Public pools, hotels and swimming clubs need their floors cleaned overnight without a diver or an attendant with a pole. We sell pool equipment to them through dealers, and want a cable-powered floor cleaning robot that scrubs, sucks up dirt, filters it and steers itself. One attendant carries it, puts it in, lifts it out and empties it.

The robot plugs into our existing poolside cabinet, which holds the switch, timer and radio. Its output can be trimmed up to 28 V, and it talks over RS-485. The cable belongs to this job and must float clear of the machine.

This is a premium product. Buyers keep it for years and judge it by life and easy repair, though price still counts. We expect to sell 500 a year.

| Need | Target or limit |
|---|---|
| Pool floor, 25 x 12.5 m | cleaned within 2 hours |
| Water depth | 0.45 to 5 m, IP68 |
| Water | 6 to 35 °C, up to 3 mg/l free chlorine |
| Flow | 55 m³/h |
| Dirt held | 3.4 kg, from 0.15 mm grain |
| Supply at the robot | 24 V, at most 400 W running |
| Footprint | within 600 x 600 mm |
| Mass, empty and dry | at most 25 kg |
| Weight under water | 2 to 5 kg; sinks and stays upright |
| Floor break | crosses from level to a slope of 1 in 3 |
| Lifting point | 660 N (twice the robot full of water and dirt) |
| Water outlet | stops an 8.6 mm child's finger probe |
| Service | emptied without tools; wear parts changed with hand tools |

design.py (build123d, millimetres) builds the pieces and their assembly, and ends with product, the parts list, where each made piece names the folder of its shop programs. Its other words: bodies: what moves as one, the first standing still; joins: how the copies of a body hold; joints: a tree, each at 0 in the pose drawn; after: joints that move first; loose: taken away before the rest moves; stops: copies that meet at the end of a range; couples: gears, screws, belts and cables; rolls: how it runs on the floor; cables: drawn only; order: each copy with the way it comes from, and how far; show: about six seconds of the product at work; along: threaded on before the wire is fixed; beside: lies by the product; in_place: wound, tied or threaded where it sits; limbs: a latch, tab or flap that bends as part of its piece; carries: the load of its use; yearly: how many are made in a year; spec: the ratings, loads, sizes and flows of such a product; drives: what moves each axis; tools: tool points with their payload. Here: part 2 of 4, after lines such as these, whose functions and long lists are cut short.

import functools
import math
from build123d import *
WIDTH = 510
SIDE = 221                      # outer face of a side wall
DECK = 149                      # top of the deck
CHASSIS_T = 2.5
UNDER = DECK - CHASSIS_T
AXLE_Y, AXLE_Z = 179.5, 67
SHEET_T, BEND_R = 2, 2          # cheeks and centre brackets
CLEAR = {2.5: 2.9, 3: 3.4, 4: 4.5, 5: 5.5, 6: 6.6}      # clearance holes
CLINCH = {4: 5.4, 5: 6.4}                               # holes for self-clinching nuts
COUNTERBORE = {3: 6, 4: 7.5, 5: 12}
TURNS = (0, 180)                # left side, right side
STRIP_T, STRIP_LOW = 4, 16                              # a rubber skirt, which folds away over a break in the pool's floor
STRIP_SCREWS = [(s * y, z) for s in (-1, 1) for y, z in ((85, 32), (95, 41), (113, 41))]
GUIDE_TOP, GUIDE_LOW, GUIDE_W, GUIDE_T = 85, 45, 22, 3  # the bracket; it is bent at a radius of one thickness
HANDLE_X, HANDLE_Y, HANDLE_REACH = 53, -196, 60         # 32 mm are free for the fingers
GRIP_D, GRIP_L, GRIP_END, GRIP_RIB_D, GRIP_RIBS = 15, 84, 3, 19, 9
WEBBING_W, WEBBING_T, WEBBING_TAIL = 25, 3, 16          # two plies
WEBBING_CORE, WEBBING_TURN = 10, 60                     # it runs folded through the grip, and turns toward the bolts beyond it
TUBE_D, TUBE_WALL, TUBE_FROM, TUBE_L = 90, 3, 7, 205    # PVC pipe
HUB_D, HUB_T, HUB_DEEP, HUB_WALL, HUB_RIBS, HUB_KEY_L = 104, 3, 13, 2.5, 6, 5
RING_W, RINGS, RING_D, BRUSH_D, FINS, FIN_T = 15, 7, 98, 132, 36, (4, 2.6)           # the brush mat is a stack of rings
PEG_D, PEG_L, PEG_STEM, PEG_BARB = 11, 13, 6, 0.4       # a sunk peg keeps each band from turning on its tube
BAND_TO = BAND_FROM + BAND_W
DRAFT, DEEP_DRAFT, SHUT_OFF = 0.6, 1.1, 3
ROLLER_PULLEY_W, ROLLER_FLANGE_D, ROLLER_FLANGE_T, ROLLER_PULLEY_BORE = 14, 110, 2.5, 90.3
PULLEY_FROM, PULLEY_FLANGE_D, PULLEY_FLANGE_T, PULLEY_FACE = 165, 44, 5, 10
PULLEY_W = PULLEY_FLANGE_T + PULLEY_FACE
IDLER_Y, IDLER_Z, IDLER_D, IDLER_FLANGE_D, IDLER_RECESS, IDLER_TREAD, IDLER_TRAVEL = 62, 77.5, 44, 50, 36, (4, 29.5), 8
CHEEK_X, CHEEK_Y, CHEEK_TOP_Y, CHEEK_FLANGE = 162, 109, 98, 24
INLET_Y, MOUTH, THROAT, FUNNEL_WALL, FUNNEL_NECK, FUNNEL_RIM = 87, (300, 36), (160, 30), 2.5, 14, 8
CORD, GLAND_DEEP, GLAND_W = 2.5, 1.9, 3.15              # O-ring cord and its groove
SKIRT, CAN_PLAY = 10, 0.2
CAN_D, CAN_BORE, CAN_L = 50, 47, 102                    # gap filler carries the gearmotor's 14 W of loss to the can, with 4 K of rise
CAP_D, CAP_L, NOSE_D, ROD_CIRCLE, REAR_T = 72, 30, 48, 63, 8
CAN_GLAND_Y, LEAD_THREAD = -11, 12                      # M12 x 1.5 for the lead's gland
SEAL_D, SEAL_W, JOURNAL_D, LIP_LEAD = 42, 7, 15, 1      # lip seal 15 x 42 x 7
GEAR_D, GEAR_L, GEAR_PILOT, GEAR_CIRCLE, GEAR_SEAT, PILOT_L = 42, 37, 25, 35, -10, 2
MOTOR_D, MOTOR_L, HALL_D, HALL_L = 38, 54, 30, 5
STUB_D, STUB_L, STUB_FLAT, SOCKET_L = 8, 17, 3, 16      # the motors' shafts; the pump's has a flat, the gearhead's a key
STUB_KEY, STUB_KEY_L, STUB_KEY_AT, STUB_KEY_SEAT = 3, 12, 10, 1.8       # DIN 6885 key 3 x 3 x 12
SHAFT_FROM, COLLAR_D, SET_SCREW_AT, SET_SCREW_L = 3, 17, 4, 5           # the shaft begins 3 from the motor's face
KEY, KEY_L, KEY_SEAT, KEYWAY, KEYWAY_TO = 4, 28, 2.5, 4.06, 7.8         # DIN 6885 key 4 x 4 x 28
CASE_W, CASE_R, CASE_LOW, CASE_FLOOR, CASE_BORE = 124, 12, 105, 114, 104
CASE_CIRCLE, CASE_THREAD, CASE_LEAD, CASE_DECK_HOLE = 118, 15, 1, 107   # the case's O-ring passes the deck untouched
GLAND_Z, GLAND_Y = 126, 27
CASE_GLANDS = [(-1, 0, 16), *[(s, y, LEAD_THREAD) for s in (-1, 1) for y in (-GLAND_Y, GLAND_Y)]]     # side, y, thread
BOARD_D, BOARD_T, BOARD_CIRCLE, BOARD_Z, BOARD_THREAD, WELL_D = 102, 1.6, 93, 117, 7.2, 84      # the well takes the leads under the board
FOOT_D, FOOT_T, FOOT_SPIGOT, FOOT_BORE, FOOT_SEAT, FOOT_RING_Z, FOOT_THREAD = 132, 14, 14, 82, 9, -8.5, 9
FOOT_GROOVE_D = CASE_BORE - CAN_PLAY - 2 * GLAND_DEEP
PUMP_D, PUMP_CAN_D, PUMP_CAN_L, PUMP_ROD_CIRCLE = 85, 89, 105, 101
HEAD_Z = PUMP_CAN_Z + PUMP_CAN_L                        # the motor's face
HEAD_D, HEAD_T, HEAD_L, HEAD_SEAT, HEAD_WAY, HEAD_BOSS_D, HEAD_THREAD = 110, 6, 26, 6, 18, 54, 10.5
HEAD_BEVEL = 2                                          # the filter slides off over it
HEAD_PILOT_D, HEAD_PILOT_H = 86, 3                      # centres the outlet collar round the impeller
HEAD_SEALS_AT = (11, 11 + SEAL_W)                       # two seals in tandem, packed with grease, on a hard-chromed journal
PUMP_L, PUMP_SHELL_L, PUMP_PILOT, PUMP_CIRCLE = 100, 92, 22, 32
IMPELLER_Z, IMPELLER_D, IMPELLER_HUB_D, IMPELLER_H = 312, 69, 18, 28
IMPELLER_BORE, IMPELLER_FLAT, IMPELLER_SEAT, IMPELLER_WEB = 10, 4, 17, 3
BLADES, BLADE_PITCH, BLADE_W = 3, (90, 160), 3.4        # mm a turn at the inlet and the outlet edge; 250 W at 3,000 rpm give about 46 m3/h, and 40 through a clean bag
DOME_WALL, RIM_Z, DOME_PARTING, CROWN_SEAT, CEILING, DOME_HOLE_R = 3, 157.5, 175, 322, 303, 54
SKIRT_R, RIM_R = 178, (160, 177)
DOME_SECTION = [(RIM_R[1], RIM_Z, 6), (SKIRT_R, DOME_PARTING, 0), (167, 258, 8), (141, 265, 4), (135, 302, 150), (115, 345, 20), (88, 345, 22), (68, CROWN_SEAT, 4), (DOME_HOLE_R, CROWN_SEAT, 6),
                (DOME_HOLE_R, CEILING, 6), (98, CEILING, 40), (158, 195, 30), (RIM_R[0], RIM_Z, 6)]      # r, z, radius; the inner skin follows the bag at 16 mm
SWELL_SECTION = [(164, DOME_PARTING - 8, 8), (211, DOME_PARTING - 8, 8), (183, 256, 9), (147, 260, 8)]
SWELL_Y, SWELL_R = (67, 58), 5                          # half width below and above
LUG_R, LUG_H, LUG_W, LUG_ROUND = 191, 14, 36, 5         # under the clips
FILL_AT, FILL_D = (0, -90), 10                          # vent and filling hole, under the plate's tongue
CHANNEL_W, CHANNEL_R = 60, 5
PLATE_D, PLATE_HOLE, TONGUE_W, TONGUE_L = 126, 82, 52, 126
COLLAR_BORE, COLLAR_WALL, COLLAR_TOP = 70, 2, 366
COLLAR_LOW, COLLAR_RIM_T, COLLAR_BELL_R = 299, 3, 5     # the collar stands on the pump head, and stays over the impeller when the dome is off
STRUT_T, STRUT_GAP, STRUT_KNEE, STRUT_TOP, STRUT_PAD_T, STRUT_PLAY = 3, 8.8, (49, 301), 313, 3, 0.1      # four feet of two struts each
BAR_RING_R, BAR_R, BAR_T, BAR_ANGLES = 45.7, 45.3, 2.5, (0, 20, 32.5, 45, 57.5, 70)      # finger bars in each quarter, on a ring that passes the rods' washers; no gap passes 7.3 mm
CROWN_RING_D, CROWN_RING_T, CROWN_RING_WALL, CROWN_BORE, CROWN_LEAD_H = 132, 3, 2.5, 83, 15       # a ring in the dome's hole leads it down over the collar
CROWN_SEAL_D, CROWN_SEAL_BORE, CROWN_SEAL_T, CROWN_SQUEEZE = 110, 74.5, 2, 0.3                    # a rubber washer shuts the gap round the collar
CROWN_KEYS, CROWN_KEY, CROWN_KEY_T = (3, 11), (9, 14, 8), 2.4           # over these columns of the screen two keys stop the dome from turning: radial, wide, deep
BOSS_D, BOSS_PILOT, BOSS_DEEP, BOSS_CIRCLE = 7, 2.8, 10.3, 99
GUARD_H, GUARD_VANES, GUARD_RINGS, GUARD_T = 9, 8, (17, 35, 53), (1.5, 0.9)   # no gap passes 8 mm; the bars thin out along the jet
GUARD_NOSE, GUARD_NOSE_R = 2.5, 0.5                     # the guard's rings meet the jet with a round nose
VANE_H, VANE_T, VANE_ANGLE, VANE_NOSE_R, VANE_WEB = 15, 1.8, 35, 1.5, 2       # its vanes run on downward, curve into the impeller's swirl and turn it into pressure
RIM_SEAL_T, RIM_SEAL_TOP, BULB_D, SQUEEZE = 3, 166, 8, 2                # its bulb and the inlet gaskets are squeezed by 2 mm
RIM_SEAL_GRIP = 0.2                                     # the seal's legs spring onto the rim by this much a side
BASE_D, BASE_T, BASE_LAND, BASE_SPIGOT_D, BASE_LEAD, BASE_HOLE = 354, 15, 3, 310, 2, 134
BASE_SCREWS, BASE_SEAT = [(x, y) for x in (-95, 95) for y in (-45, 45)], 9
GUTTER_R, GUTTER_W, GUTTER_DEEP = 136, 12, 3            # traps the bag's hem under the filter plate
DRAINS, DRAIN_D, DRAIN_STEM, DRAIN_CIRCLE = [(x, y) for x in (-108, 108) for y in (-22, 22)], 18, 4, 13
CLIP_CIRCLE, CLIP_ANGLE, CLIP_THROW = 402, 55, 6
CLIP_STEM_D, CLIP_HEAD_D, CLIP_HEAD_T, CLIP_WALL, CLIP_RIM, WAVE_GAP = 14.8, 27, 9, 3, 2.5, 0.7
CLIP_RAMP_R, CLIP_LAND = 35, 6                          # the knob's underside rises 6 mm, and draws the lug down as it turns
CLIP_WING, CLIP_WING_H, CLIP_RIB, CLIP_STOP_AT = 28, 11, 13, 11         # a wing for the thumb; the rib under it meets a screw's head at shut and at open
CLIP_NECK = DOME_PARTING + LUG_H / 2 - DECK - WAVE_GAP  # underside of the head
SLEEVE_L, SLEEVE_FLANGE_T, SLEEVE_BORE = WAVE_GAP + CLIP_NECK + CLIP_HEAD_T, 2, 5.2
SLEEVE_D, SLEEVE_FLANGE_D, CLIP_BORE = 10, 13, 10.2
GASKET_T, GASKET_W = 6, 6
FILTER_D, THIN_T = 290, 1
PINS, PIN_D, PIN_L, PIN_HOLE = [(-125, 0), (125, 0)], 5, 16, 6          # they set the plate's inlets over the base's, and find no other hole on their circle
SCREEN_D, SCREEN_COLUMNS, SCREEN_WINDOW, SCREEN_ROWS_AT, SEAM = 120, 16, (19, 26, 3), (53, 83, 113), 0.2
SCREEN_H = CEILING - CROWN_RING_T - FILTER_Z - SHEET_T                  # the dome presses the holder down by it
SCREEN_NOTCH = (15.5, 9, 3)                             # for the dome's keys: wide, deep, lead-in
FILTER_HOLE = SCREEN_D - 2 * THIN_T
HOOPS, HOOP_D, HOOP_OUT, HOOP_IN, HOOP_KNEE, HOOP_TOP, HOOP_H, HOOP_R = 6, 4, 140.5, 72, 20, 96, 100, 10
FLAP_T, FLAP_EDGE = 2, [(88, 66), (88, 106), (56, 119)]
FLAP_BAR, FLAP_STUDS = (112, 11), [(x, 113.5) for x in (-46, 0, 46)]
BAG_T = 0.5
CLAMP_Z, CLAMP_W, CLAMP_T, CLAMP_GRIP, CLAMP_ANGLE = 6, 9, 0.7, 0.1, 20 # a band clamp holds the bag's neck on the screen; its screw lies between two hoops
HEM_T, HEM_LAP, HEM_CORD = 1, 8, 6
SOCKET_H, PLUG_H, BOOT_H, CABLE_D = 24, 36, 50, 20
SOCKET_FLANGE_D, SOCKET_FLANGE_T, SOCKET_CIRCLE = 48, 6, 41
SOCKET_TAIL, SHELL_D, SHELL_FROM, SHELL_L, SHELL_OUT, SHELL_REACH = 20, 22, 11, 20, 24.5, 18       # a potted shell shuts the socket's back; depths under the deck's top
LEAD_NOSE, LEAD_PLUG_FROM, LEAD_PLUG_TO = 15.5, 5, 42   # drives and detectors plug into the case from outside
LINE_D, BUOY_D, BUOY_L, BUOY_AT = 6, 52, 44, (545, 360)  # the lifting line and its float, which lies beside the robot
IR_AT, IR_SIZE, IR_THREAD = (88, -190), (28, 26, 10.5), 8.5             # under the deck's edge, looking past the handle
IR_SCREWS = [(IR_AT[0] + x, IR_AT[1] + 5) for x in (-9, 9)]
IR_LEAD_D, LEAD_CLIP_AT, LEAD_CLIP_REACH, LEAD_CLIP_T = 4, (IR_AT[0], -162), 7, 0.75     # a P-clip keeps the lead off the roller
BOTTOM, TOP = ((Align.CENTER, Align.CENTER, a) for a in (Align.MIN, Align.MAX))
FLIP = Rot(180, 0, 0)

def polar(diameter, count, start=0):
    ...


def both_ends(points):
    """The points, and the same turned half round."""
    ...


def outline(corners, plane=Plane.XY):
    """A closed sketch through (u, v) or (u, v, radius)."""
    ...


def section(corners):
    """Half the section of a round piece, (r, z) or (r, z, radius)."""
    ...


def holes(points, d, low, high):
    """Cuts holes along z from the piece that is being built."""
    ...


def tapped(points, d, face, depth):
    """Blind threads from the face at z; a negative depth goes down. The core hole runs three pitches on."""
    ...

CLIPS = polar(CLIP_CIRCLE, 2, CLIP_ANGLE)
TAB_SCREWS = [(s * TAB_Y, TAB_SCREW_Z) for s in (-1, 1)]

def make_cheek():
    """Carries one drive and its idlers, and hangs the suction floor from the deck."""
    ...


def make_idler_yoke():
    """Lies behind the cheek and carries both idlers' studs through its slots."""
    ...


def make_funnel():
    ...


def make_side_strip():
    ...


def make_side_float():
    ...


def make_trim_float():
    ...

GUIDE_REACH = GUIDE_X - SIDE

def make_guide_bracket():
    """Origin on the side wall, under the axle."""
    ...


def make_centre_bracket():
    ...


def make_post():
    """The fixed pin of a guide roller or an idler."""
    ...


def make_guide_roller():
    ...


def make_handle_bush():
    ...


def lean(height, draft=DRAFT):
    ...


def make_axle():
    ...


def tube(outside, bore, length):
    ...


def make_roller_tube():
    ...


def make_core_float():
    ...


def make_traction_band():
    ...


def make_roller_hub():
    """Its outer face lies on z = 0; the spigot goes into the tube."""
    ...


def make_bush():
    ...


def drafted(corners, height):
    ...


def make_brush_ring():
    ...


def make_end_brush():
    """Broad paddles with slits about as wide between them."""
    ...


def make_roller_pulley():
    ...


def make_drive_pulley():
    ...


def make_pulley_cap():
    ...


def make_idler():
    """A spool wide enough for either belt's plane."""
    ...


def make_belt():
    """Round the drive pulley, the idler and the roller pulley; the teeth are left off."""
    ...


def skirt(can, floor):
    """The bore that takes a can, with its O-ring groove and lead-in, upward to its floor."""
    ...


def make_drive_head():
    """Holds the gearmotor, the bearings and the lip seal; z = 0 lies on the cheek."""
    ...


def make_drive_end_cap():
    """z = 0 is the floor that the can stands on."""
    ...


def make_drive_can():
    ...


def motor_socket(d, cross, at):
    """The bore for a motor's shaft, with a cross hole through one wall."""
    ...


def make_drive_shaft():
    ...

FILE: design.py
# ======================================================================== control case and pump
def make_control_case():
    with BuildPart() as case:
        with BuildSketch(Plane.XY.offset(CASE_LOW)):
            RectangleRounded(CASE_W, CASE_W, CASE_R)
        extrude(amount=UNDER - CASE_LOW)
        r = CASE_BORE / 2
        revolve(section([(0, CASE_FLOOR), (WELL_D / 2, CASE_FLOOR), (WELL_D / 2, BOARD_Z), (r, BOARD_Z), (r, UNDER - CASE_LEAD / math.tan(math.radians(30))), (r + CASE_LEAD, UNDER), (0, UNDER)]), Axis.Z, mode=Mode.SUBTRACT)
        add(tapped(polar(CASE_CIRCLE, 4, 45), 4, UNDER, -CASE_THREAD) + tapped(polar(BOARD_CIRCLE, 4, 45), 3, BOARD_Z, -BOARD_THREAD), mode=Mode.SUBTRACT)
        for side, y, thread in CASE_GLANDS:
            with Locations(Plane(origin=(side * CASE_W / 2, y, GLAND_Z), z_dir=(side, 0, 0))):
                Cylinder(thread / 2, CASE_W / 4, align=TOP, mode=Mode.SUBTRACT)
    return case.part


def make_control_board():
    with BuildPart() as board:
        Cylinder(BOARD_D / 2, BOARD_T, align=BOTTOM)
        holes(polar(BOARD_CIRCLE, 4, 45), 3.2, 0, BOARD_T)
    return board.part


def make_pump_foot():
    """Stands on the deck, takes the pump's can and is the lid of the control case."""
    r, spigot, root = FOOT_D / 2, (CASE_BORE - CAN_PLAY) / 2, FOOT_GROOVE_D / 2
    low, high = FOOT_RING_Z - GLAND_W / 2, FOOT_RING_Z + GLAND_W / 2
    with BuildPart() as foot:
        revolve(section([*[(x, FOOT_T - SKIRT - z) for x, z in skirt(PUMP_CAN_D, 0)], (FOOT_BORE / 2, FOOT_T - SKIRT), (FOOT_BORE / 2, -FOOT_SPIGOT), (spigot - 0.6, -FOOT_SPIGOT), (spigot, 1.5 - FOOT_SPIGOT),
                         (spigot, low), (root, low), (root, high), (spigot, high), (spigot, 0), (r, 0), (r, FOOT_T - 0.5), (r - 0.5, FOOT_T)]), Axis.Z)
        holes(polar(CASE_CIRCLE, 4, 45), CLEAR[4], 0, FOOT_T)
        holes(polar(CASE_CIRCLE, 4, 45), COUNTERBORE[4], FOOT_SEAT, FOOT_T)
        add(tapped(polar(PUMP_ROD_CIRCLE, 4), 4, FOOT_T, -FOOT_THREAD), mode=Mode.SUBTRACT)
    return foot.part


COLLAR_SCREWS = polar(PUMP_ROD_CIRCLE, 4, 45)


def make_pump_head():
    """z = 0 lies on the motor's face."""
    r, seal, pilot, step, boss = HEAD_D / 2, HEAD_SEALS_AT[0], PUMP_PILOT / 2 + 0.03, HEAD_PILOT_D / 2, HEAD_BOSS_D / 2
    with BuildPart() as head:
        revolve(section([*skirt(PUMP_CAN_D, 0), (pilot + 0.5, 0), (pilot, 0.5), (pilot, PILOT_L + 0.5), (HEAD_WAY / 2, PILOT_L + 0.5), (HEAD_WAY / 2, seal), (SEAL_D / 2, seal), (SEAL_D / 2, HEAD_L - 1), (SEAL_D / 2 + 0.4, HEAD_L),
                         (boss, HEAD_L), (step, HEAD_T + HEAD_PILOT_H), (step, HEAD_T), (r - 0.5, HEAD_T), (r, HEAD_T - 0.5), (r, 2 * HEAD_BEVEL - SKIRT), (r - HEAD_BEVEL, -SKIRT)]), Axis.Z)
        holes(polar(PUMP_CIRCLE, 4, 45), CLEAR[4], 0, seal)
        holes(polar(PUMP_CIRCLE, 4, 45), COUNTERBORE[4], HEAD_SEAT, seal)
        holes(polar(PUMP_ROD_CIRCLE, 4), CLEAR[4], -SKIRT, HEAD_T)
        add(tapped(COLLAR_SCREWS, 4, HEAD_T, -HEAD_THREAD), mode=Mode.SUBTRACT)
    return head.part


PUMP_SHOULDER = IMPELLER_Z - HEAD_Z - SHAFT_FROM
PUMP_SHAFT_L, PUMP_SHAFT_THREAD = PUMP_SHOULDER + IMPELLER_SEAT - 1, 10
PUMP_FLAT, PUMP_FLAT_FROM = IMPELLER_FLAT - 0.05, PUMP_SHOULDER + 1


def make_pump_shaft():
    journal, r, a, end = JOURNAL_D / 2, IMPELLER_BORE / 2 - 0.05, PUMP_SHOULDER, PUMP_SHAFT_L
    with BuildPart() as shaft:
        revolve(section([(0, 0), (journal, 0), (journal, a - LIP_LEAD), (journal - LIP_LEAD / 2, a), (r, a), (r, end - 0.5), (r - 0.5, end), (0, end)]), Axis.Z)
        add([motor_socket(STUB_D, 4, SET_SCREW_AT), *tapped([(0, 0)], 4, end, -PUMP_SHAFT_THREAD)], mode=Mode.SUBTRACT)
        with Locations((PUMP_FLAT, 0, PUMP_FLAT_FROM)):
            Box(JOURNAL_D, JOURNAL_D, end, align=(Align.MIN, Align.CENTER, Align.MIN), mode=Mode.SUBTRACT)
    return shaft.part


BLADE_H = IMPELLER_H - 3


def blade_angle(z):
    """How far a blade has wound at the height z; left-handed, so that the drag tightens the screw."""
    inlet, outlet = (360 / pitch for pitch in BLADE_PITCH)
    return -z * (inlet + (outlet - inlet) * z / (2 * BLADE_H))


BLADE_TWIST = blade_angle(BLADE_H)


def impeller_hollows():
    """The D bore from below and the screw's recess from above."""
    r, seat = IMPELLER_BORE / 2, IMPELLER_SEAT + IMPELLER_WEB
    flat = [(IMPELLER_FLAT + lean(IMPELLER_SEAT - 2), 2), (2 * r, 2), (2 * r, IMPELLER_SEAT), (IMPELLER_FLAT, IMPELLER_SEAT)]
    with BuildPart() as hollows:
        Cone(r + lean(IMPELLER_SEAT), r, IMPELLER_SEAT, align=BOTTOM)
        extrude(outline(flat, Plane.XZ), r, both=True, mode=Mode.SUBTRACT)
        revolve(section([(0, IMPELLER_SEAT), (CLEAR[4] / 2, IMPELLER_SEAT), (CLEAR[4] / 2, seat), (r + 0.5, seat), (r + 0.8, IMPELLER_H), (0, IMPELLER_H)]), Axis.Z)
    return hollows.part


def twisted(corners):
    return Solid.make_loft([Pos(0, 0, z) * Rot(0, 0, blade_angle(z)) * outline(corners).wire() for z in (BLADE_H * k / 8 for k in range(9))])


def under_blades():
    """The rooms under the blades, from which the lower mould half draws."""
    ray = lambda r, angle, aside=0: tuple(Vector(r, aside).rotate(Axis.Z, angle))[:2]
    near, far, edge = IMPELLER_HUB_D / 2 - 1.2, IMPELLER_D, -BLADE_W / 2
    with BuildPart() as room:
        for z, more in ((0, lean(BLADE_H, SHUT_OFF)), (BLADE_H, 0)):
            with BuildSketch(Plane.XY.offset(z)):
                add(outline([ray(near, 10), ray(far, 10), ray(far, BLADE_TWIST / 2), ray(far, BLADE_TWIST, edge - more), ray(near, BLADE_TWIST, edge - more), ray(near, BLADE_TWIST / 2)]))
        loft(ruled=True)
        add(twisted([ray(2, 0), ray(2 * far, 0), ray(2 * far, -55), ray(2 * far, -110), ray(2, -110)]), mode=Mode.INTERSECT)
    return [room.part.rotate(Axis.Z, 360 * k / BLADES) for k in range(BLADES)]


def make_impeller():
    """The hub tapers upward over the blades and downward under them."""
    root, tip, wide, narrow = IMPELLER_HUB_D / 2 - 2, IMPELLER_D / 2, IMPELLER_HUB_D / 2, IMPELLER_HUB_D / 2 - lean(IMPELLER_H)
    rooms, under = under_blades(), Solid.make_cone(narrow, wide, IMPELLER_H)
    with BuildPart() as impeller:
        Cone(wide, narrow, IMPELLER_H, align=BOTTOM)
        add(rooms, mode=Mode.SUBTRACT)
        add([under & room for room in rooms])
        with PolarLocations(0, BLADES):
            add(twisted([(root, -BLADE_W / 2), (tip + 1, -BLADE_W / 2), (tip + 1, BLADE_W / 2), (root, BLADE_W / 2)]))
        Cylinder(tip, IMPELLER_H, align=BOTTOM, mode=Mode.INTERSECT)
        add(impeller_hollows(), mode=Mode.SUBTRACT)
    return impeller.part


# ======================================================================== dome
def shrunk(corners, inset, plane=Plane.XY):
    """An outline moved inward by inset; outward if it is negative."""
    with BuildSketch() as sketch:
        add(outline(corners))
        if inset:
            offset(amount=-inset, kind=Kind.ARC)
    return plane * sketch.sketch


def swelling(corners, half_widths, radius, inset):
    """A slice of a wider ring that stands out of the dome toward +x, with rounded flanks."""
    flank = [(half_widths[0] - inset, min(c[1] for c in corners) - 1), (half_widths[1] - inset, max(c[1] for c in corners) + 1)]
    with BuildPart() as swell:
        revolve(shrunk(corners, inset, Plane.XZ).rotate(Axis.Z, -45), Axis.Z, 90)
        extrude(outline(flank + [(-y, z) for y, z in flank[::-1]], Plane.YZ), WIDTH, dir=(1, 0, 0), mode=Mode.INTERSECT)
        fillet([e for f in swell.faces().filter_by(GeomType.PLANE) if abs(f.normal_at().Y) > 0.9 for e in f.edges()], radius - inset)
    return swell.part


UPPER_TIER = [DOME_SECTION[3][:2], *DOME_SECTION[4:-3], DOME_SECTION[-3][:2]]


def crown(inset):
    """The ring round the outlet, with the channel for the plate's tongue."""
    half, low = CHANNEL_W / 2 + inset, CEILING - 12
    with BuildPart() as ring:
        revolve(shrunk(UPPER_TIER, inset, Plane.XZ).rotate(Axis.Z, 90), Axis.Z)
        split(bisect_by=Plane.XY.offset(low))
        extrude(outline([(2 - half, CROWN_SEAT - 40), (half - 2, CROWN_SEAT - 40), (half + 6, CROWN_SEAT + 40), (-half - 6, CROWN_SEAT + 40)], Plane.XZ), SKIRT_R, dir=(0, -1, 0), mode=Mode.SUBTRACT)
        fillet([e for f in ring.faces().filter_by(GeomType.PLANE) if abs(f.normal_at().X) > 0.9 for e in f.edges() if e.center().Z > low + 0.1], CHANNEL_R - inset)
        split(bisect_by=Plane.XY.offset(CROWN_SEAT - inset))
    return ring.part


def corner_rooms():
    """The wall keeps its thickness over the inside corners, so the room reaches further there."""
    bevel, inside = DOME_WALL * math.sqrt(2), SKIRT_R - 2 * DOME_WALL
    low, flank = SWELL_SECTION[0][1] - DOME_WALL + bevel, CHANNEL_W / 2 + 2
    with BuildPart() as swell:
        revolve(section([(inside, low), (SKIRT_R - 3.5, low), (SKIRT_R + 1.5, low + 5), (inside, low + 5)]).rotate(Axis.Z, -20.5), Axis.Z, 41)
    with BuildPart() as lug:
        with BuildSketch(Plane.YZ.offset(inside)):
            with Locations((0, DOME_PARTING)):
                RectangleRounded(LUG_W + 0.6, LUG_H + 0.6, LUG_ROUND + 1)
        extrude(amount=4.5, taper=45)
    with BuildPart() as channel:
        for s in (-1, 1):
            wedge = [(s * flank, CROWN_SEAT - bevel), (s * (flank + 2 * bevel), CROWN_SEAT + bevel), (s * (flank + 2 * bevel), CROWN_SEAT - bevel)]
            extrude(outline(wedge, Plane.XZ), TONGUE_L - 12, dir=(0, -1, 0))
        revolve(shrunk(UPPER_TIER, DOME_WALL + 0.2, Plane.XZ).rotate(Axis.Z, 90), Axis.Z, mode=Mode.INTERSECT)
    return [channel.part, *(room.rotate(Axis.Z, angle + turn) for room, angle in ((swell.part, 0), (lug.part, CLIP_ANGLE)) for turn in TURNS)]


@functools.cache
def dome_body(inset=0):
    """The dome's outside; with an inset, the room between its skins."""
    lug = [(r, DOME_PARTING + s * LUG_H / 2, LUG_ROUND + 0.5) for r, s in ((SKIRT_R - 13, -1), (LUG_R, -1), (LUG_R, 1), (SKIRT_R - 13, 1))]
    with BuildPart() as dome:
        revolve(shrunk(DOME_SECTION, inset, Plane.XZ).split(Plane.XY.offset(CROWN_SEAT - inset), Keep.BOTTOM).rotate(Axis.Z, 90), Axis.Z)
        add(crown(inset))
        swell, catch = swelling(SWELL_SECTION, SWELL_Y, SWELL_R, inset), swelling(lug, (LUG_W / 2, LUG_W / 2), LUG_ROUND, inset)
        add([swell.rotate(Axis.Z, turn) for turn in TURNS])
        add([catch.rotate(Axis.Z, CLIP_ANGLE + turn) for turn in TURNS])
        if inset:
            add(corner_rooms())
    return dome.part


@functools.cache
def make_dome():
    with BuildPart() as dome:
        add(dome_body())
        add(dome_body(DOME_WALL), mode=Mode.SUBTRACT)
        holes([FILL_AT], FILL_D, CROWN_SEAT - DOME_WALL - 1, CROWN_SEAT)
    return dome.part


def make_rim_seal():
    with BuildPart() as seal:
        revolve(shrunk(DOME_SECTION, -RIM_SEAL_T, Plane.XZ), Axis.Z)
        with Locations((0, 0, DECK + BASE_LAND - SQUEEZE + BULB_D / 2)):
            Torus(sum(RIM_R) / 2, BULB_D / 2)
        revolve(shrunk(DOME_SECTION, RIM_SEAL_GRIP, Plane.XZ), Axis.Z, mode=Mode.SUBTRACT)
        split(bisect_by=Plane.XY.offset(RIM_SEAL_TOP), keep=Keep.BOTTOM)
    return seal.part


COLLAR_FOOT = HEAD_Z + HEAD_T
STRUT_IN = HEAD_PILOT_D / 2 + STRUT_PLAY + lean(HEAD_PILOT_H, SHUT_OFF)
COLLAR_RIM = STRUT_IN - lean(COLLAR_LOW - COLLAR_FOOT, SHUT_OFF)


def collar_bore():
    """The jet's passage with its bell mouth, as a half section."""
    r = COLLAR_BORE / 2
    return [(r + lean(COLLAR_TOP - GUARD_H - COLLAR_LOW, DEEP_DRAFT), COLLAR_LOW, COLLAR_BELL_R), (r, COLLAR_TOP - GUARD_H), (r + lean(GUARD_H), COLLAR_TOP)]


def collar_feet():
    """Four feet, each a pad between two struts, and the finger bars on their ring."""
    half, reach, wall = STRUT_GAP / 2, HEAD_D, (COLLAR_BORE + COLLAR_WALL) / 2 + 1
    with BuildPart() as slabs:
        with Locations((0, 0, COLLAR_FOOT)), PolarLocations(0, 2, angular_range=180):
            add([drafted([(-reach, y), (reach, y), (reach, y + STRUT_T), (-reach, y + STRUT_T)], STRUT_TOP + 1 - COLLAR_FOOT) for y in (half, -half - STRUT_T)])
            Box(2 * reach, STRUT_GAP + STRUT_T, STRUT_PAD_T, align=BOTTOM)
        with Locations((0, 0, COLLAR_FOOT)):
            Cone(BAR_RING_R, BAR_RING_R - lean(STRUT_PAD_T), STRUT_PAD_T, align=BOTTOM)
        bar = Pos(0, 0, COLLAR_FOOT) * drafted([(COLLAR_BORE / 2, -BAR_T / 2), (BAR_R, -BAR_T / 2), (BAR_R, BAR_T / 2), (COLLAR_BORE / 2, BAR_T / 2)], STRUT_TOP + 1 - COLLAR_FOOT)
        add([bar.rotate(Axis.Z, quarter + angle) for quarter in (0, 90, 180, 270) for angle in BAR_ANGLES])
    with BuildPart() as feet:
        revolve(section([(STRUT_IN, COLLAR_FOOT), (HEAD_D / 2, COLLAR_FOOT), (HEAD_D / 2 - lean(STRUT_PAD_T), COLLAR_FOOT + STRUT_PAD_T), STRUT_KNEE, (wall, STRUT_TOP), (wall + 1, COLLAR_LOW + COLLAR_RIM_T - 1), (COLLAR_RIM, COLLAR_LOW)]), Axis.Z)
        add(slabs.part, mode=Mode.INTERSECT)
        holes(polar(PUMP_ROD_CIRCLE, 4), CLEAR[4], COLLAR_FOOT, COLLAR_FOOT + STRUT_PAD_T)
    return feet.part


VANE_TOP = COLLAR_TOP - GUARD_H
VANE_LOW, VANE_R, VANE_SWEEP = VANE_TOP - VANE_H, VANE_H / math.sin(math.radians(VANE_ANGLE)), lean(VANE_H, VANE_ANGLE / 2)


def vane_span(sketch):
    """A section in y and z, drawn along x from the guard's middle ring into the collar's wall."""
    inner, outer = (GUARD_RINGS[1] - VANE_T) / 2, (COLLAR_BORE + COLLAR_WALL) / 2
    with BuildPart() as span:
        extrude(Plane.YZ * sketch, outer, dir=(1, 0, 0))
        revolve(section([(inner + lean(VANE_H), VANE_LOW), (outer, VANE_LOW), (outer, VANE_TOP), (inner, VANE_TOP)]).rotate(Axis.Z, -90), Axis.Z, 180, mode=Mode.INTERSECT)
    return span.part


def over_vane():
    """The room over a guide vane, from which the upper mould half draws."""
    ahead = -VANE_SWEEP - VANE_WEB
    with BuildSketch() as room:
        with BuildLine():
            middle = RadiusArc((0, VANE_TOP), (-VANE_SWEEP, VANE_LOW), VANE_R)
            Polyline(middle @ 1, (ahead, VANE_LOW), (ahead - lean(VANE_H, SHUT_OFF), VANE_TOP), middle @ 0)
        make_face()
    return vane_span(room.sketch)


def guide_vane():
    """Carries a vane of the guard on downward; over it, the guard's rings and the bore run down as webs."""
    half, wide = VANE_T / 2, VANE_T / 2 + lean(VANE_H)
    webs = [d / 2 for d in (*GUARD_RINGS[1:], COLLAR_BORE + GUARD_T[0])]
    with BuildSketch() as blade:
        with BuildLine():
            face, back = (RadiusArc((y, VANE_TOP), (y - VANE_SWEEP, VANE_LOW), VANE_R) for y in (-half, half))
            add([face, back, Line(face @ 0, back @ 0), Line(face @ 1, back @ 1)])
        make_face()
        fillet(blade.vertices().sort_by_distance(back @ 1)[0], VANE_NOSE_R)
    with BuildPart() as vane:
        add(over_vane())
        for a, b in zip(webs, webs[1:]):
            revolve(section([(a + wide, VANE_LOW), (b - wide, VANE_LOW), (b - half, VANE_TOP), (a + half, VANE_TOP)]).rotate(Axis.Z, -90), Axis.Z, 180, mode=Mode.SUBTRACT)
        add(vane_span(blade.sketch))
    return vane.part


def make_outlet_collar():
    rim, low = COLLAR_LOW + COLLAR_RIM_T, COLLAR_TOP - GUARD_H
    r, foot = COLLAR_BORE / 2 + COLLAR_WALL, COLLAR_BORE / 2 + COLLAR_WALL + lean(COLLAR_TOP - rim, DEEP_DRAFT)
    bar = lambda at: [(at - GUARD_T[0] / 2, low), (at + GUARD_T[0] / 2, low), (at + GUARD_T[1] / 2, COLLAR_TOP), (at - GUARD_T[1] / 2, COLLAR_TOP)]
    with BuildPart() as collar:
        revolve(section([*collar_bore(), (r, COLLAR_TOP, 0.8), (foot, rim, 1.5), (COLLAR_RIM - lean(COLLAR_RIM_T, SHUT_OFF), rim), (COLLAR_RIM, COLLAR_LOW)]), Axis.Z)
        add(collar_feet())
        # the finger guard; every other vane begins at the middle ring
        for d in GUARD_RINGS:
            inside, *rest = bar(d / 2)
            revolve(section([inside, (d / 2, low - GUARD_NOSE, GUARD_NOSE_R), *rest]), Axis.Z)
        for k, start in enumerate((0, GUARD_RINGS[1] / 2)):
            vane = extrude(outline(bar(0), Plane.YZ.offset(start)), r - start - 1.2, dir=(1, 0, 0), mode=Mode.PRIVATE)
            with PolarLocations(0, GUARD_VANES // 2, start_angle=k * 360 / GUARD_VANES):
                add(vane)
        add([guide_vane().rotate(Axis.Z, 360 * k / GUARD_VANES) for k in range(GUARD_VANES)])
    return collar.part


CROWN_LOW, CROWN_TOP = CEILING - CROWN_RING_T, CROWN_SEAT - CROWN_SEAL_T + CROWN_SQUEEZE
CROWN_BOSSES = polar(BOSS_CIRCLE, 4, 45)
CROWN_LEAD = [(DOME_HOLE_R, CROWN_LOW), (CROWN_BORE / 2 + lean(CROWN_TOP - CROWN_LOW - CROWN_LEAD_H), CROWN_LOW + CROWN_LEAD_H), (CROWN_BORE / 2, CROWN_TOP)]


def column_angle(k):
    """Where a column of the screen's windows lies."""
    return (k + 0.5) * 360 / SCREEN_COLUMNS


def make_crown_ring():
    """Its flange lies under the dome's ceiling and presses the filter's screen down."""
    (mouth, _), (throat, knee), (bore, _) = CROWN_LEAD
    slope, high, (radial, wide, deep) = (mouth - throat) / CROWN_LEAD_H, CROWN_TOP - CEILING, CROWN_KEY
    across = CROWN_RING_WALL * math.hypot(1, slope)
    with BuildPart() as ring:
        revolve(section([(0, CROWN_LOW), (CROWN_RING_D / 2, CROWN_LOW), (CROWN_RING_D / 2, CEILING), (mouth + across - slope * CROWN_RING_T, CEILING, 1),
                         (throat + CROWN_RING_WALL + 0.1, knee + (across - CROWN_RING_WALL - 0.1) / slope, 1), (bore + CROWN_RING_WALL, CROWN_TOP), (0, CROWN_TOP)]), Axis.Z)
        with Locations([(x, y, CEILING) for x, y in CROWN_BOSSES]):
            Cone(BOSS_D / 2 + lean(high), BOSS_D / 2, high, align=BOTTOM)
        with Locations([(x, y, CROWN_TOP) for x, y in CROWN_BOSSES]):
            Cone(BOSS_PILOT / 2 - lean(BOSS_DEEP), BOSS_PILOT / 2, BOSS_DEEP, align=TOP, mode=Mode.SUBTRACT)
        revolve(section([(0, CROWN_LOW), *CROWN_LEAD, (0, CROWN_TOP)]), Axis.Z, mode=Mode.SUBTRACT)
        half = [(CROWN_KEY_T / 2, wide / 2 - CROWN_KEY_T), (radial / 2, wide / 2 - CROWN_KEY_T), (radial / 2, wide / 2)]
        half += [(-x, y) for x, y in half[::-1]]
        key = Pos(SCREEN_D / 2, 0, CROWN_LOW) * FLIP * drafted(both_ends(half), deep)
        add([key.rotate(Axis.Z, column_angle(k)) for k in CROWN_KEYS])
    return ring.part


def make_crown_seal():
    with BuildPart() as seal:
        add(tube(CROWN_SEAL_D, CROWN_SEAL_BORE, CROWN_SEAL_T))
        holes(CROWN_BOSSES, 4, 0, CROWN_SEAL_T)
    return seal.part


def make_crown_plate():
    with BuildPart() as plate:
        with BuildSketch() as sketch:
            Rectangle(TONGUE_W, TONGUE_L + 1, align=(Align.CENTER, Align.MAX))
            Circle(TONGUE_L, mode=Mode.INTERSECT)
            Circle(PLATE_D / 2)
            fillet(sketch.vertices().filter_by(lambda v: abs(abs(v.X) - TONGUE_W / 2) < 0.01), 6)
        extrude(amount=SHEET_T)
        holes([(0, 0)], PLATE_HOLE, 0, SHEET_T)
        holes(CROWN_BOSSES, 4, 0, SHEET_T)
    return plate.part


def make_dome_base():
    r, spigot, gutter = BASE_D / 2, BASE_SPIGOT_D / 2, BASE_T - GUTTER_DEEP
    with BuildPart() as base:
        revolve(section([(BASE_HOLE / 2, 0), (r, 0), (r, BASE_LAND), (spigot, BASE_LAND), (spigot, BASE_T - BASE_LEAD), (spigot - BASE_LEAD, BASE_T), (GUTTER_R + GUTTER_W / 2, BASE_T), (GUTTER_R + GUTTER_W / 2, gutter),
                         (GUTTER_R - GUTTER_W / 2, gutter), (GUTTER_R - GUTTER_W / 2, BASE_T), (BASE_HOLE / 2, BASE_T)]), Axis.Z)
        with BuildSketch():
            with Locations((0, INLET_Y), (0, -INLET_Y)):
                SlotOverall(*THROAT)
        extrude(amount=BASE_T, mode=Mode.SUBTRACT)
        holes(DRAINS, DRAIN_D, 0, BASE_T)
        holes(PINS, PIN_HOLE, 0, BASE_T)
        holes(BASE_SCREWS, CLEAR[6], 0, BASE_T)
        holes(BASE_SCREWS, COUNTERBORE[5], BASE_SEAT, BASE_T)
    return base.part


CLIP_TOP = CLIP_NECK + CLIP_HEAD_T
CLIP_PARTING = CLIP_TOP - CLIP_WALL


def clip_knob():
    """The eccentric head: a rounded top with a rim under its far half, which is the ramp."""
    r, deep, stem = CLIP_HEAD_D / 2, CLIP_PARTING - CLIP_NECK, CLIP_STEM_D / 2
    with BuildSketch(Plane.XY.offset(CLIP_NECK)) as pockets:
        with Locations((-CLIP_THROW, 0)):
            Circle(r - CLIP_RIM)
        Rectangle(CLIP_HEAD_D, 2 * CLIP_HEAD_D, align=(Align.MIN, Align.CENTER))
        Rectangle(4 * CLIP_HEAD_D, CLIP_WALL - 1, mode=Mode.SUBTRACT)
        Circle(stem - 1, mode=Mode.SUBTRACT)
    with BuildPart() as knob:
        with Locations((-CLIP_THROW, 0)):
            add(revolve(section([(0, CLIP_NECK), (r - lean(deep), CLIP_NECK), (r, CLIP_PARTING), (r - lean(CLIP_WALL), CLIP_TOP, CLIP_WALL - 0.2), (0, CLIP_TOP)]), Axis.Z, mode=Mode.PRIVATE))
        extrude(pockets.sketch, deep, taper=DRAFT, mode=Mode.SUBTRACT)
        with BuildSketch(Plane.YZ):
            with Locations((-CLIP_LAND, CLIP_NECK + CLIP_RAMP_R)):
                Circle(CLIP_RAMP_R)
                Rectangle(CLIP_RAMP_R, 2 * CLIP_RAMP_R, align=(Align.MAX, Align.CENTER))
        extrude(amount=CLIP_HEAD_D, both=True, mode=Mode.INTERSECT)
    return knob.part


def make_dome_clip():
    """A turn button: its eccentric knob lies over a lug of the dome, and clears it by 2.5 mm after half a turn."""
    stem, thin, thick, under = CLIP_STEM_D / 2, CLIP_WALL / 2, CLIP_WALL / 2 + lean(CLIP_PARTING), CLIP_PARTING - CLIP_WING_H
    fin = [(0, 0), (-CLIP_RIB, 0), (-CLIP_RIB - lean(under), under - 4, 4), (lean(CLIP_WING_H) - CLIP_WING, under, 4), (-CLIP_WING, CLIP_PARTING), (0, CLIP_PARTING)]
    with BuildPart() as clip:
        extrude(outline(fin, Plane.YZ), CLIP_WALL, both=True)
        extrude(outline([(-thin, 0), (thin, 0), (thick, CLIP_PARTING), (-thick, CLIP_PARTING)], Plane.XZ), CLIP_WING, both=True, mode=Mode.INTERSECT)
        Cone(stem - lean(CLIP_PARTING), stem, CLIP_PARTING, align=BOTTOM)
        add(clip_knob())
        holes([(0, 0)], CLIP_BORE, 0, CLIP_TOP)
    return clip.part


def make_clip_sleeve():
    r, bore, top = SLEEVE_D / 2, SLEEVE_BORE / 2, SLEEVE_L + SLEEVE_FLANGE_T
    with BuildPart() as sleeve:
        revolve(section([(bore, 0), (r - 0.3, 0), (r, 0.3), (r, SLEEVE_L), (SLEEVE_FLANGE_D / 2, SLEEVE_L), (SLEEVE_FLANGE_D / 2, top), (bore, top)]), Axis.Z)
    return sleeve.part


# ======================================================================== filter
def make_filter_plate():
    with BuildPart() as plate:
        with BuildSketch():
            Circle(FILTER_D / 2)
            Circle(FILTER_HOLE / 2, mode=Mode.SUBTRACT)
            with Locations((0, INLET_Y), (0, -INLET_Y)):
                SlotOverall(*THROAT, mode=Mode.SUBTRACT)
        extrude(amount=SHEET_T)
        holes(polar(2 * HOOP_OUT, HOOPS) + polar(2 * HOOP_IN, HOOPS), HOOP_D + 0.2, 0, SHEET_T)
        holes(both_ends(FLAP_STUDS), 3, 0, SHEET_T)
        holes(PINS, PIN_D + 0.1, 0, SHEET_T)
    return plate.part


def screen_openings(k):
    """The windows of one column in the flat, about its middle; under a key of the dome the top one makes room for a notch."""
    (width, height, radius), (wide, deep, lead) = SCREEN_WINDOW, SCREEN_NOTCH
    cut = (deep + 1) * (k in CROWN_KEYS)
    windows = [(z - height / 2, z + height / 2 - cut * (z == SCREEN_ROWS_AT[-1])) for z in SCREEN_ROWS_AT]
    edges = [[(width / 2, low, radius), (width / 2, high, radius)] for low, high in windows]
    edges += [[(wide / 2, SCREEN_H - deep, 0.5), (wide / 2, SCREEN_H - lead, 0), (wide / 2 + lead + 1, SCREEN_H + 1, 0)]] * (k in CROWN_KEYS)
    return [edge + [(-u, z, r) for u, z, r in edge[::-1]] for edge in edges]


def make_pump_screen():
    """Rolled, with its seam at +x. The bag covers the lower windows; the top row takes the flow from outside the bag."""
    def rolled(corners):                                # rolling turns the flanks toward the axis
        at = lambda x: outline([(x * math.tan(2 * u / (SCREEN_D - THIN_T)), z, r) for u, z, r in corners], Plane.YZ.offset(x)).wire()
        return Solid.make_loft([at(SCREEN_D / 2 - 4), at(SCREEN_D / 2 + 1)])

    with BuildPart() as screen:
        add(tube(SCREEN_D, FILTER_HOLE, SCREEN_H))
        Box(SCREEN_D, SEAM, SCREEN_H, align=(Align.MIN, Align.CENTER, Align.MIN), mode=Mode.SUBTRACT)
        add([rolled(opening).rotate(Axis.Z, column_angle(k)) for k in range(SCREEN_COLUMNS) for opening in screen_openings(k)], mode=Mode.SUBTRACT)
    return screen.part


HOOP_PATH = [(HOOP_OUT, 0), (HOOP_OUT, HOOP_KNEE), (HOOP_TOP, HOOP_H), (HOOP_IN, HOOP_H), (HOOP_IN, 0)]


def make_filter_hoop():
    with BuildPart() as hoop:
        with BuildLine(Plane.XZ):
            FilletPolyline(*HOOP_PATH, radius=HOOP_R)
        with BuildSketch():
            with Locations(HOOP_PATH[0]):
                Circle(HOOP_D / 2)
        sweep()
    return hoop.part


# The bag is polyester mesh of 105 micron and fills from below. It is sewn from a wall, a top and a neck; the seam allowances are left off
BAG_LEAN = math.atan2(HOOP_OUT - HOOP_TOP, HOOP_H - HOOP_KNEE)
BAG_OVER = HOOP_D / 2 + 0.1                             # from the middle of a hoop's wire
BAG_APEX = HOOP_KNEE + (HOOP_OUT + (BAG_OVER + BAG_T) / math.cos(BAG_LEAN)) / math.tan(BAG_LEAN)
BAG_TOP = HOOP_H + BAG_OVER
BAG_SLANTS = ((BAG_APEX - BAG_TOP - BAG_T / 2) / math.cos(BAG_LEAN), FILTER_D / 2 / math.sin(BAG_LEAN))       # the wall's edges, from the apex of its cone


def on_bag(slant, out=0):
    """A point of the wall's outside, or so far out from it: r, z."""
    return slant * math.sin(BAG_LEAN) + out * math.cos(BAG_LEAN), BAG_APEX - slant * math.cos(BAG_LEAN) + out * math.sin(BAG_LEAN)


def make_filter_bag():
    near, far = BAG_SLANTS
    with BuildPart() as wall:
        revolve(section([on_bag(far), on_bag(near), on_bag(near, -BAG_T), on_bag(far, -BAG_T)]), Axis.Z)
        Box(FILTER_D, SEAM, 2 * BAG_TOP, align=(Align.MAX, Align.CENTER, Align.MIN), mode=Mode.SUBTRACT)
    return wall.part


BAG_NECK_D, BAG_NECK_H = SCREEN_D + 2 * BAG_T, BAG_TOP + BAG_T - SHEET_T
BAG_TOP_D = 2 * math.ceil(on_bag(BAG_SLANTS[0])[0] + 1)


def make_bag_top():
    return tube(BAG_TOP_D, BAG_NECK_D, BAG_T)


def make_bag_neck():
    with BuildPart() as neck:
        add(tube(BAG_NECK_D, SCREEN_D, BAG_NECK_H))
        Box(BAG_NECK_D, SEAM, BAG_NECK_H, align=(Align.MIN, Align.CENTER, Align.MIN), mode=Mode.SUBTRACT)
    return neck.part


def make_inlet_flap():
    with BuildPart() as flap:
        edge = [(x, y, 5) for x, y in FLAP_EDGE]
        extrude(outline(edge + [(-x, y, r) for x, y, r in edge[::-1]]), FLAP_T, dir=(0, 0, 1))
        holes(FLAP_STUDS, CLEAR[3], 0, FLAP_T)
    return flap.part


def make_flap_bar():
    with BuildPart() as bar:
        with BuildSketch():
            with Locations(FLAP_STUDS[1]):
                RectangleRounded(*FLAP_BAR, 3)
        extrude(amount=SHEET_T)
        holes(FLAP_STUDS, CLEAR[3], 0, SHEET_T)
    return bar.part


# ======================================================================== bought parts
def stack(*steps):
    """Round steps (diameter, from, to) on the z axis."""
    with BuildPart() as part:
        for d, low, high in steps:
            with Locations((0, 0, low)):
                Cylinder(d / 2, high - low, align=BOTTOM)
    return part.part


def hexagon(across, low, high):
    with BuildPart() as part:
        with BuildSketch(Plane.XY.offset(low)):
            RegularPolygon(across / 2, 6, major_radius=False)
        extrude(amount=high - low)
    return part.part


def bored(shape, *cuts):
    with BuildPart() as part:
        add(shape)
        add(list(cuts), mode=Mode.SUBTRACT)
    return part.part


def shank(d, length):
    return [(0, -length), (0.38 * d, -length), (d / 2, 0.12 * d - length), (d / 2, 0)]


def button_screw(d, length):
    head, high, key = {2.5: (4.7, 1.4, 1.5), 3: (5.7, 1.65, 2), 4: (7.6, 2.2, 2.5), 5: (9.5, 2.75, 3), 6: (10.5, 3.3, 4)}[d]
    with BuildPart() as screw:
        revolve(section([*shank(d, length), (head / 2, 0), (head / 2, 0.15 * high), (0.36 * head, high, 0.9 * high), (0, high)]), Axis.Z)
        add(hexagon(key, 0.4 * high, high), mode=Mode.SUBTRACT)
    return screw.part


def cap_screw(d, length):
    head, key = {3: (5.5, 2.5), 4: (7, 3)}[d]
    with BuildPart() as screw:
        revolve(section([*shank(d, length), (head / 2, 0), (head / 2, d, 0.3), (0, d)]), Axis.Z)
        add(hexagon(key, 0.45 * d, d), mode=Mode.SUBTRACT)
    return screw.part

def make_tapping_screw():
    with BuildPart() as screw:
        revolve(section([(0, -13), (0.35, -13), (1.75, -10.2), (1.75, 0), (3.3, 0), (3.3, 2.9, 1.4), (0, 2.9)]), Axis.Z)
        with Locations((0, 0, 2.9)):
            Box(3.4, 0.8, 3, mode=Mode.SUBTRACT)
            Box(0.8, 3.4, 3, mode=Mode.SUBTRACT)
    return screw.part


def make_set_screw():
    return bored(stack((4, -SET_SCREW_L, 0)), hexagon(2, -1.5, 0))


def stud(d, length):
    with BuildPart() as part:
        revolve(section([(0, 0), *[(r, -z) for r, z in shank(d, length)[::-1]]]), Axis.Z)
    return part.part


def clinch_nut(d, body):
    return bored(stack((CLINCH[d], -0.9, 0), (body, 0, 2)), stack((d, -1, 2)))


def make_filter_pin():
    with BuildPart() as pin:
        Cylinder(PIN_D / 2, PIN_L, align=BOTTOM)
        chamfer(pin.edges().filter_by(GeomType.CIRCLE), 0.5)
    return pin.part


def make_inlet_gasket():
    """A D profile laid round an inlet, with its round side down."""
    with BuildPart() as gasket:
        with BuildSketch():
            SlotOverall(*(size + 2 * GASKET_W for size in THROAT))
            SlotOverall(*THROAT, mode=Mode.SUBTRACT)
        extrude(amount=GASKET_T)
        fillet(gasket.edges().group_by(Axis.Z)[0], GASKET_W / 2 - 0.1)
    return gasket.part


def make_hem():
    """Corded elastic tape, sewn to the bag's edge and drawn in under the plate; z = 0 is the plate's underside."""
    r, edge = FILTER_D / 2, BAG_SLANTS[1]
    with BuildPart() as hem:
        revolve(section([(GUTTER_R, 0), (r, 0), on_bag(edge), on_bag(edge - HEM_LAP), on_bag(edge - HEM_LAP, HEM_T), (r + HEM_T, on_bag(edge)[1] + HEM_T / 4), (r + HEM_T, -HEM_T, HEM_T), (GUTTER_R, -HEM_T)]), Axis.Z)
        with Locations((0, 0, -HEM_CORD / 2 - 0.1)):
            Torus(GUTTER_R, HEM_CORD / 2)
    return hem.part


def make_neck_clamp():
    """A worm-drive band; the screw's housing lies at +x."""
    bore = BAG_NECK_D - 2 * CLAMP_GRIP
    with BuildPart() as clamp:
        add(tube(bore + 2 * CLAMP_T, bore, CLAMP_W))
        with Locations(Plane.XZ * Pos(bore / 2 + 5, CLAMP_W / 2)):
            Cylinder(4.8, 14)
            add(hexagon(7, -13, -7))
    return clamp.part


def make_band_peg():
    """z = 0 lies on the tube; the slit stem snaps through its wall."""
    r, stem, wall = PEG_D / 2, PEG_STEM / 2, TUBE_WALL + 0.15
    with BuildPart() as peg:
        revolve(section([(0, -wall - 0.8), (stem - 0.3, -wall - 0.8), (stem + PEG_BARB, -wall), (stem, -wall), (stem, 0), (r, 0), (r, PEG_L, 1.5), (0, PEG_L)]), Axis.Z)
        with Locations((0, 0, PEG_L / 3)):
            Box(PEG_D, 3 * PEG_BARB, PEG_L, align=TOP, mode=Mode.SUBTRACT)
    return peg.part


def make_line_knot():
    """Two turns of the lifting line round the webbing, along z."""
    with BuildPart() as knot:
        with Locations((0, 0, LINE_D / 2), (0, 0, 1.4 * LINE_D)):
            Torus((WEBBING_CORE + LINE_D) / 2, LINE_D / 2)
    return knot.part


LEAD_CLIP_DROP = IR_LEAD_D / 2 + LEAD_CLIP_T


def make_lead_clip():
    """The lead runs along y; z = 0 lies under the deck."""
    with BuildPart() as clip:
        with BuildSketch(Plane.XZ):
            Rectangle(LEAD_CLIP_REACH + 4, 2 * LEAD_CLIP_T, align=Align.MAX)
            with Locations((0, -LEAD_CLIP_DROP)):
                Circle(LEAD_CLIP_DROP)
                Circle(IR_LEAD_D / 2, mode=Mode.SUBTRACT)
        extrude(amount=4, both=True)
        holes([(-LEAD_CLIP_REACH, 0)], CLEAR[2.5], -2 * LEAD_CLIP_T, 0)
    return clip.part


def lock_nut(d, across, body, high):
    return bored(hexagon(across, 0, body) + stack((across - 0.5, body, high)), stack((d, 0, high)))


def o_ring(bore, cord):
    with BuildPart() as ring:
        Torus((bore + cord) / 2, cord / 2)
    return ring.part


def gland(thread, across, cap, high, cable):
    with BuildPart() as part:
        revolve(section([(cable / 2, -8), (thread / 2, -8), (thread / 2, 5.5), (cap / 2, 5.5), (cap / 2, high, 2.5), (cable / 2, high)]), Axis.Z)
        add(bored(hexagon(across, 0, 3.5), stack((cable, 0, 4))))
    return part.part


def make_pump_rotor():
    with BuildPart() as shaft:
        add(stack((STUB_D, -6, STUB_L)))
        with Locations((STUB_FLAT, 0, SHAFT_FROM + 1)):
            Box(STUB_D, STUB_D, STUB_L, align=(Align.MIN, Align.CENTER, Align.MIN), mode=Mode.SUBTRACT)
    return shaft.part


def make_gearmotor_output():
    return bored(stack((STUB_D, -6, STUB_L)), Pos(STUB_D / 2 - STUB_KEY_SEAT, 0, STUB_KEY_AT) * parallel_key(STUB_KEY, STUB_KEY_L))


def motor_case(steps, pilot, circle, screw):
    with BuildPart() as case:
        add(stack((pilot, 0, PILOT_L), *steps))
        holes([(0, 0)], STUB_D + 0.1, -6.1, PILOT_L)
        holes(polar(circle, 4, 45), screw, -10, 0)
    return case.part


GEARMOTOR_L = GEAR_L + MOTOR_L + HALL_L


def make_gearmotor():
    return motor_case([(GEAR_D, -GEAR_L, 0), (MOTOR_D, -GEAR_L - MOTOR_L, -GEAR_L), (HALL_D, -GEARMOTOR_L, -GEAR_L - MOTOR_L)], GEAR_PILOT, GEAR_CIRCLE, 3)


def make_pump_motor():
    return motor_case([(PUMP_D, -PUMP_SHELL_L, 0), (PUMP_D - 16, -PUMP_L, -PUMP_SHELL_L)], PUMP_PILOT, PUMP_CIRCLE, 4)


def make_drive_filler():
    """Poured round gearhead and motor with the head down; the encoder stays free."""
    return bored(stack((CAN_BORE, -GEAR_L - MOTOR_L, 0)), stack((GEAR_D, -GEAR_L, 0), (MOTOR_D, -GEAR_L - MOTOR_L, -GEAR_L)))


def make_lip_seal():
    r, bore = SEAL_D / 2 + 0.1, JOURNAL_D / 2 - 0.15
    with BuildPart() as seal:
        revolve(section([(bore, 0.6), (bore + 1, 0), (r, 0), (r, SEAL_W), (r - 2, SEAL_W), (r - 2, 2), (bore + 3, 2), (bore + 3, SEAL_W - 1), (bore, SEAL_W - 1), (bore, SEAL_W - 2), (bore + 1, 3), (bore, 1.4)]), Axis.Z)
    return seal.part


def parallel_key(size, length):
    with BuildPart() as key:
        with BuildSketch(Plane.YZ):
            SlotOverall(length, size, rotation=90)
        extrude(amount=size)
    return key.part


def make_drain_valve():
    with BuildPart() as valve:
        revolve(section([(0, -2.5), (3, -2.5), (11, -0.8), (11, 0), (DRAIN_STEM / 2, 0), (DRAIN_STEM / 2, CHASSIS_T), (2.7, CHASSIS_T), (1.2, CHASSIS_T + 4), (0, CHASSIS_T + 4)]), Axis.Z)
    return valve.part


def make_detector():
    with BuildPart() as detector:
        Box(*IR_SIZE, align=TOP)
        fillet(detector.edges().filter_by(Axis.Z), 2)
        holes([(x - IR_AT[0], y - IR_AT[1]) for x, y in IR_SCREWS], 3, -IR_THREAD, 0)
        with Locations([Plane.XZ * Pos(x, -IR_SIZE[2] / 2, IR_SIZE[1] / 2) for x in (-6, 6)]):
            Cylinder(3, 1, align=TOP, mode=Mode.SUBTRACT)
    return detector.part


def make_cable_socket():
    with BuildPart() as socket:
        add(stack((16, -SOCKET_TAIL, 0), (SOCKET_FLANGE_D, 0, SOCKET_FLANGE_T), (34, SOCKET_FLANGE_T, 12), (24, 12, SOCKET_H)))
        holes(polar(SOCKET_CIRCLE, 2, 90), CLEAR[3], 0, SOCKET_FLANGE_T)
    return socket.part


def make_back_shell():
    """Screwed on the socket's tail over an O-ring, and filled with resin round the splice; the lead leaves toward +x."""
    with BuildPart() as shell:
        add(stack((SHELL_D, -SHELL_FROM - SHELL_L, -SHELL_FROM)))
        with Locations(Plane.YZ * Pos(0, -SHELL_OUT)):
            Cylinder(6, SHELL_REACH, align=BOTTOM)
        holes([(0, 0)], 16, -SOCKET_TAIL - 1, 0)
    return shell.part


def make_lead_socket():
    with BuildPart() as socket:
        add([stack((LEAD_THREAD, -8, LEAD_NOSE)), hexagon(15, 0, 3.5)])
    return socket.part


def make_lead_plug():
    """z = 0 lies on the case's wall."""
    with BuildPart() as plug:
        revolve(section([(LEAD_THREAD / 2, LEAD_PLUG_FROM), (7.5, LEAD_PLUG_FROM), (7.5, 20, 1), (6.5, 20), (6.5, 34), (4, LEAD_PLUG_TO), (0, LEAD_PLUG_TO), (0, LEAD_NOSE), (LEAD_THREAD / 2, LEAD_NOSE)]), Axis.Z)
    return plug.part


def make_cable_plug():
    """z = 0 lies on the socket's shoulder, above its flange."""
    with BuildPart() as plug:
        revolve(section([(12, 0), (17, 0), (17, 20, 2), (14, 22), (14, PLUG_H + 12, 2), (CABLE_D / 2 + 1, PLUG_H + 12), (CABLE_D / 2 + 1, PLUG_H + 22), (0, PLUG_H + 22), (0, SOCKET_H - 11), (12, SOCKET_H - 11)]), Axis.Z)
    return plug.part


def make_cable_boot():
    r = CABLE_D / 2
    with BuildPart() as boot:
        revolve(section([(r + 0.8, 0), (r + 4, 0), (r + 2.5, BOOT_H), (r, BOOT_H), (r, 10.5), (r + 0.8, 10.5)]), Axis.Z)
    return boot.part


def make_line_float():
    r, bore, half = BUOY_D / 2, LINE_D / 2 + 0.5, BUOY_L / 2
    with BuildPart() as barrel:
        revolve(section([(bore, -half), (r, -half, 16), (r, half, 16), (bore, half)]), Axis.Z)
    return barrel.part


# ======================================================================== places
def facing(origin, way, x_dir=None):
    return Plane(origin=origin, z_dir=way, x_dir=x_dir).location


SIDES = [Rot(0, 0, turn) for turn in TURNS]
OUTWARD = Plane.YZ.location                             # z runs outward on the left side, x along y
DRIVES = [side * Pos(CHEEK_X, 0, AXLE_Z) * OUTWARD for side in SIDES]
# Roller halves: front left, rear left, rear right, front right. The first of each side has its belt in the outer plane.
HALVES = [(side * Pos(0, end * AXLE_Y, AXLE_Z) * OUTWARD, end < 0) for side in SIDES for end in (-1, 1)]
CORNERS = [side * Pos(SIDE, end * AXLE_Y, 0) for side in SIDES for end in (-1, 1)]
GUIDES = [corner * Pos(GUIDE_REACH, 0, GUIDE_TOP - GUIDE_T) * FLIP for corner in CORNERS]
IDLERS = [drive * Pos(end * IDLER_Y, IDLER_Z - AXLE_Z, SHEET_T + 1) for drive in DRIVES for end in (-1, 1)]
HUBS = [place * hub for place, _ in HALVES for hub in (Pos(0, 0, TUBE_FROM - HUB_T), Pos(0, 0, TUBE_FROM + TUBE_L + HUB_T) * FLIP)]
REAR_CAPS = [drive * Pos(0, 0, -CAP_L - CAN_L) * FLIP for drive in DRIVES]
DRIVE_RODS = [drive * Pos(x, y) for drive in DRIVES for x, y in polar(ROD_CIRCLE, 4, 45)]
PUMP_RODS = [Pos(x, y) for x, y in polar(PUMP_ROD_CIRCLE, 4)]
MOTORS = [*(drive * Pos(0, 0, -CAP_L) for drive in DRIVES), Pos(0, 0, HEAD_Z)]
ROD_SEATS = [*(rod * Pos(0, 0, -CAP_L - CAN_L - REAR_T) * FLIP for rod in DRIVE_RODS), *(rod * Pos(0, 0, HEAD_Z + HEAD_T) for rod in PUMP_RODS)]
BUTTONS = [Pos(x, y, DECK) * Rot(0, 0, CLIP_ANGLE + turn) for (x, y), turn in zip(CLIPS, TURNS)]
BELT_X = PULLEY_FROM + PULLEY_FLANGE_T + PULLEY_FACE / 2
BELTS = [side * facing((BELT_X + PULLEY_W * (end < 0), 0, AXLE_Z), (end, 0, 0), (0, end, 0)) for side in SIDES for end in (-1, 1)]
GLANDS = [facing((side * CASE_W / 2, y, GLAND_Z), (side, 0, 0), (0, 0, 1)) for side, y, _ in CASE_GLANDS]
TABS = [side * Pos(CHEEK_X, y, z) * OUTWARD for side in SIDES for y, z in TAB_SCREWS]
STRIP_SEATS = [side * Pos(SIDE + STRIP_T, y, z) * OUTWARD for side in SIDES for y, z in STRIP_SCREWS]
KNOT_AT = (-GRIP_L / 2 - GRIP_END, HANDLE_Y - HANDLE_REACH, DECK + WEBBING_T / 2)
PLUG_Z = DECK + 12


def ring_stations(outer):
    return [TUBE_FROM + k * RING_W for k in range(RINGS)] + [BAND_TO + ROLLER_PULLEY_W * (not outer)]


if __name__ == "__main__":
    cheek, funnel, strip, side_float, guide_bracket, centre_bracket = make_cheek(), make_funnel(), make_side_strip(), make_side_float(), make_guide_bracket(), make_centre_bracket()
    post, guide_roller, idler, axle, belt = make_post(), make_guide_roller(), make_idler(), make_axle(), make_belt()
    pipe, core, band, hub, bush = make_roller_tube(), make_core_float(), make_traction_band(), make_roller_hub(), make_bush()
    ring, end_brush, roller_pulley, drive_pulley, pulley_cap = make_brush_ring(), make_end_brush(), make_roller_pulley(), make_drive_pulley(), make_pulley_cap()
    drive_head, end_cap, drive_can, drive_shaft, gearmotor, stub = make_drive_head(), make_drive_end_cap(), make_drive_can(), make_drive_shaft(), make_gearmotor(), make_gearmotor_output()
    clip, sleeve, hoop, flap, flap_bar = make_dome_clip(), make_clip_sleeve(), make_filter_hoop(), make_inlet_flap(), make_flap_bar()
    lip_seal, key, valve, detector, tapping = make_lip_seal(), parallel_key(KEY, KEY_L - 0.1), make_drain_valve(), make_detector(), make_tapping_screw()
    yoke, trim_float, handle_bush, gasket, pin, lead_clip = make_idler_yoke(), make_trim_float(), make_handle_bush(), make_inlet_gasket(), make_filter_pin(), make_lead_clip()
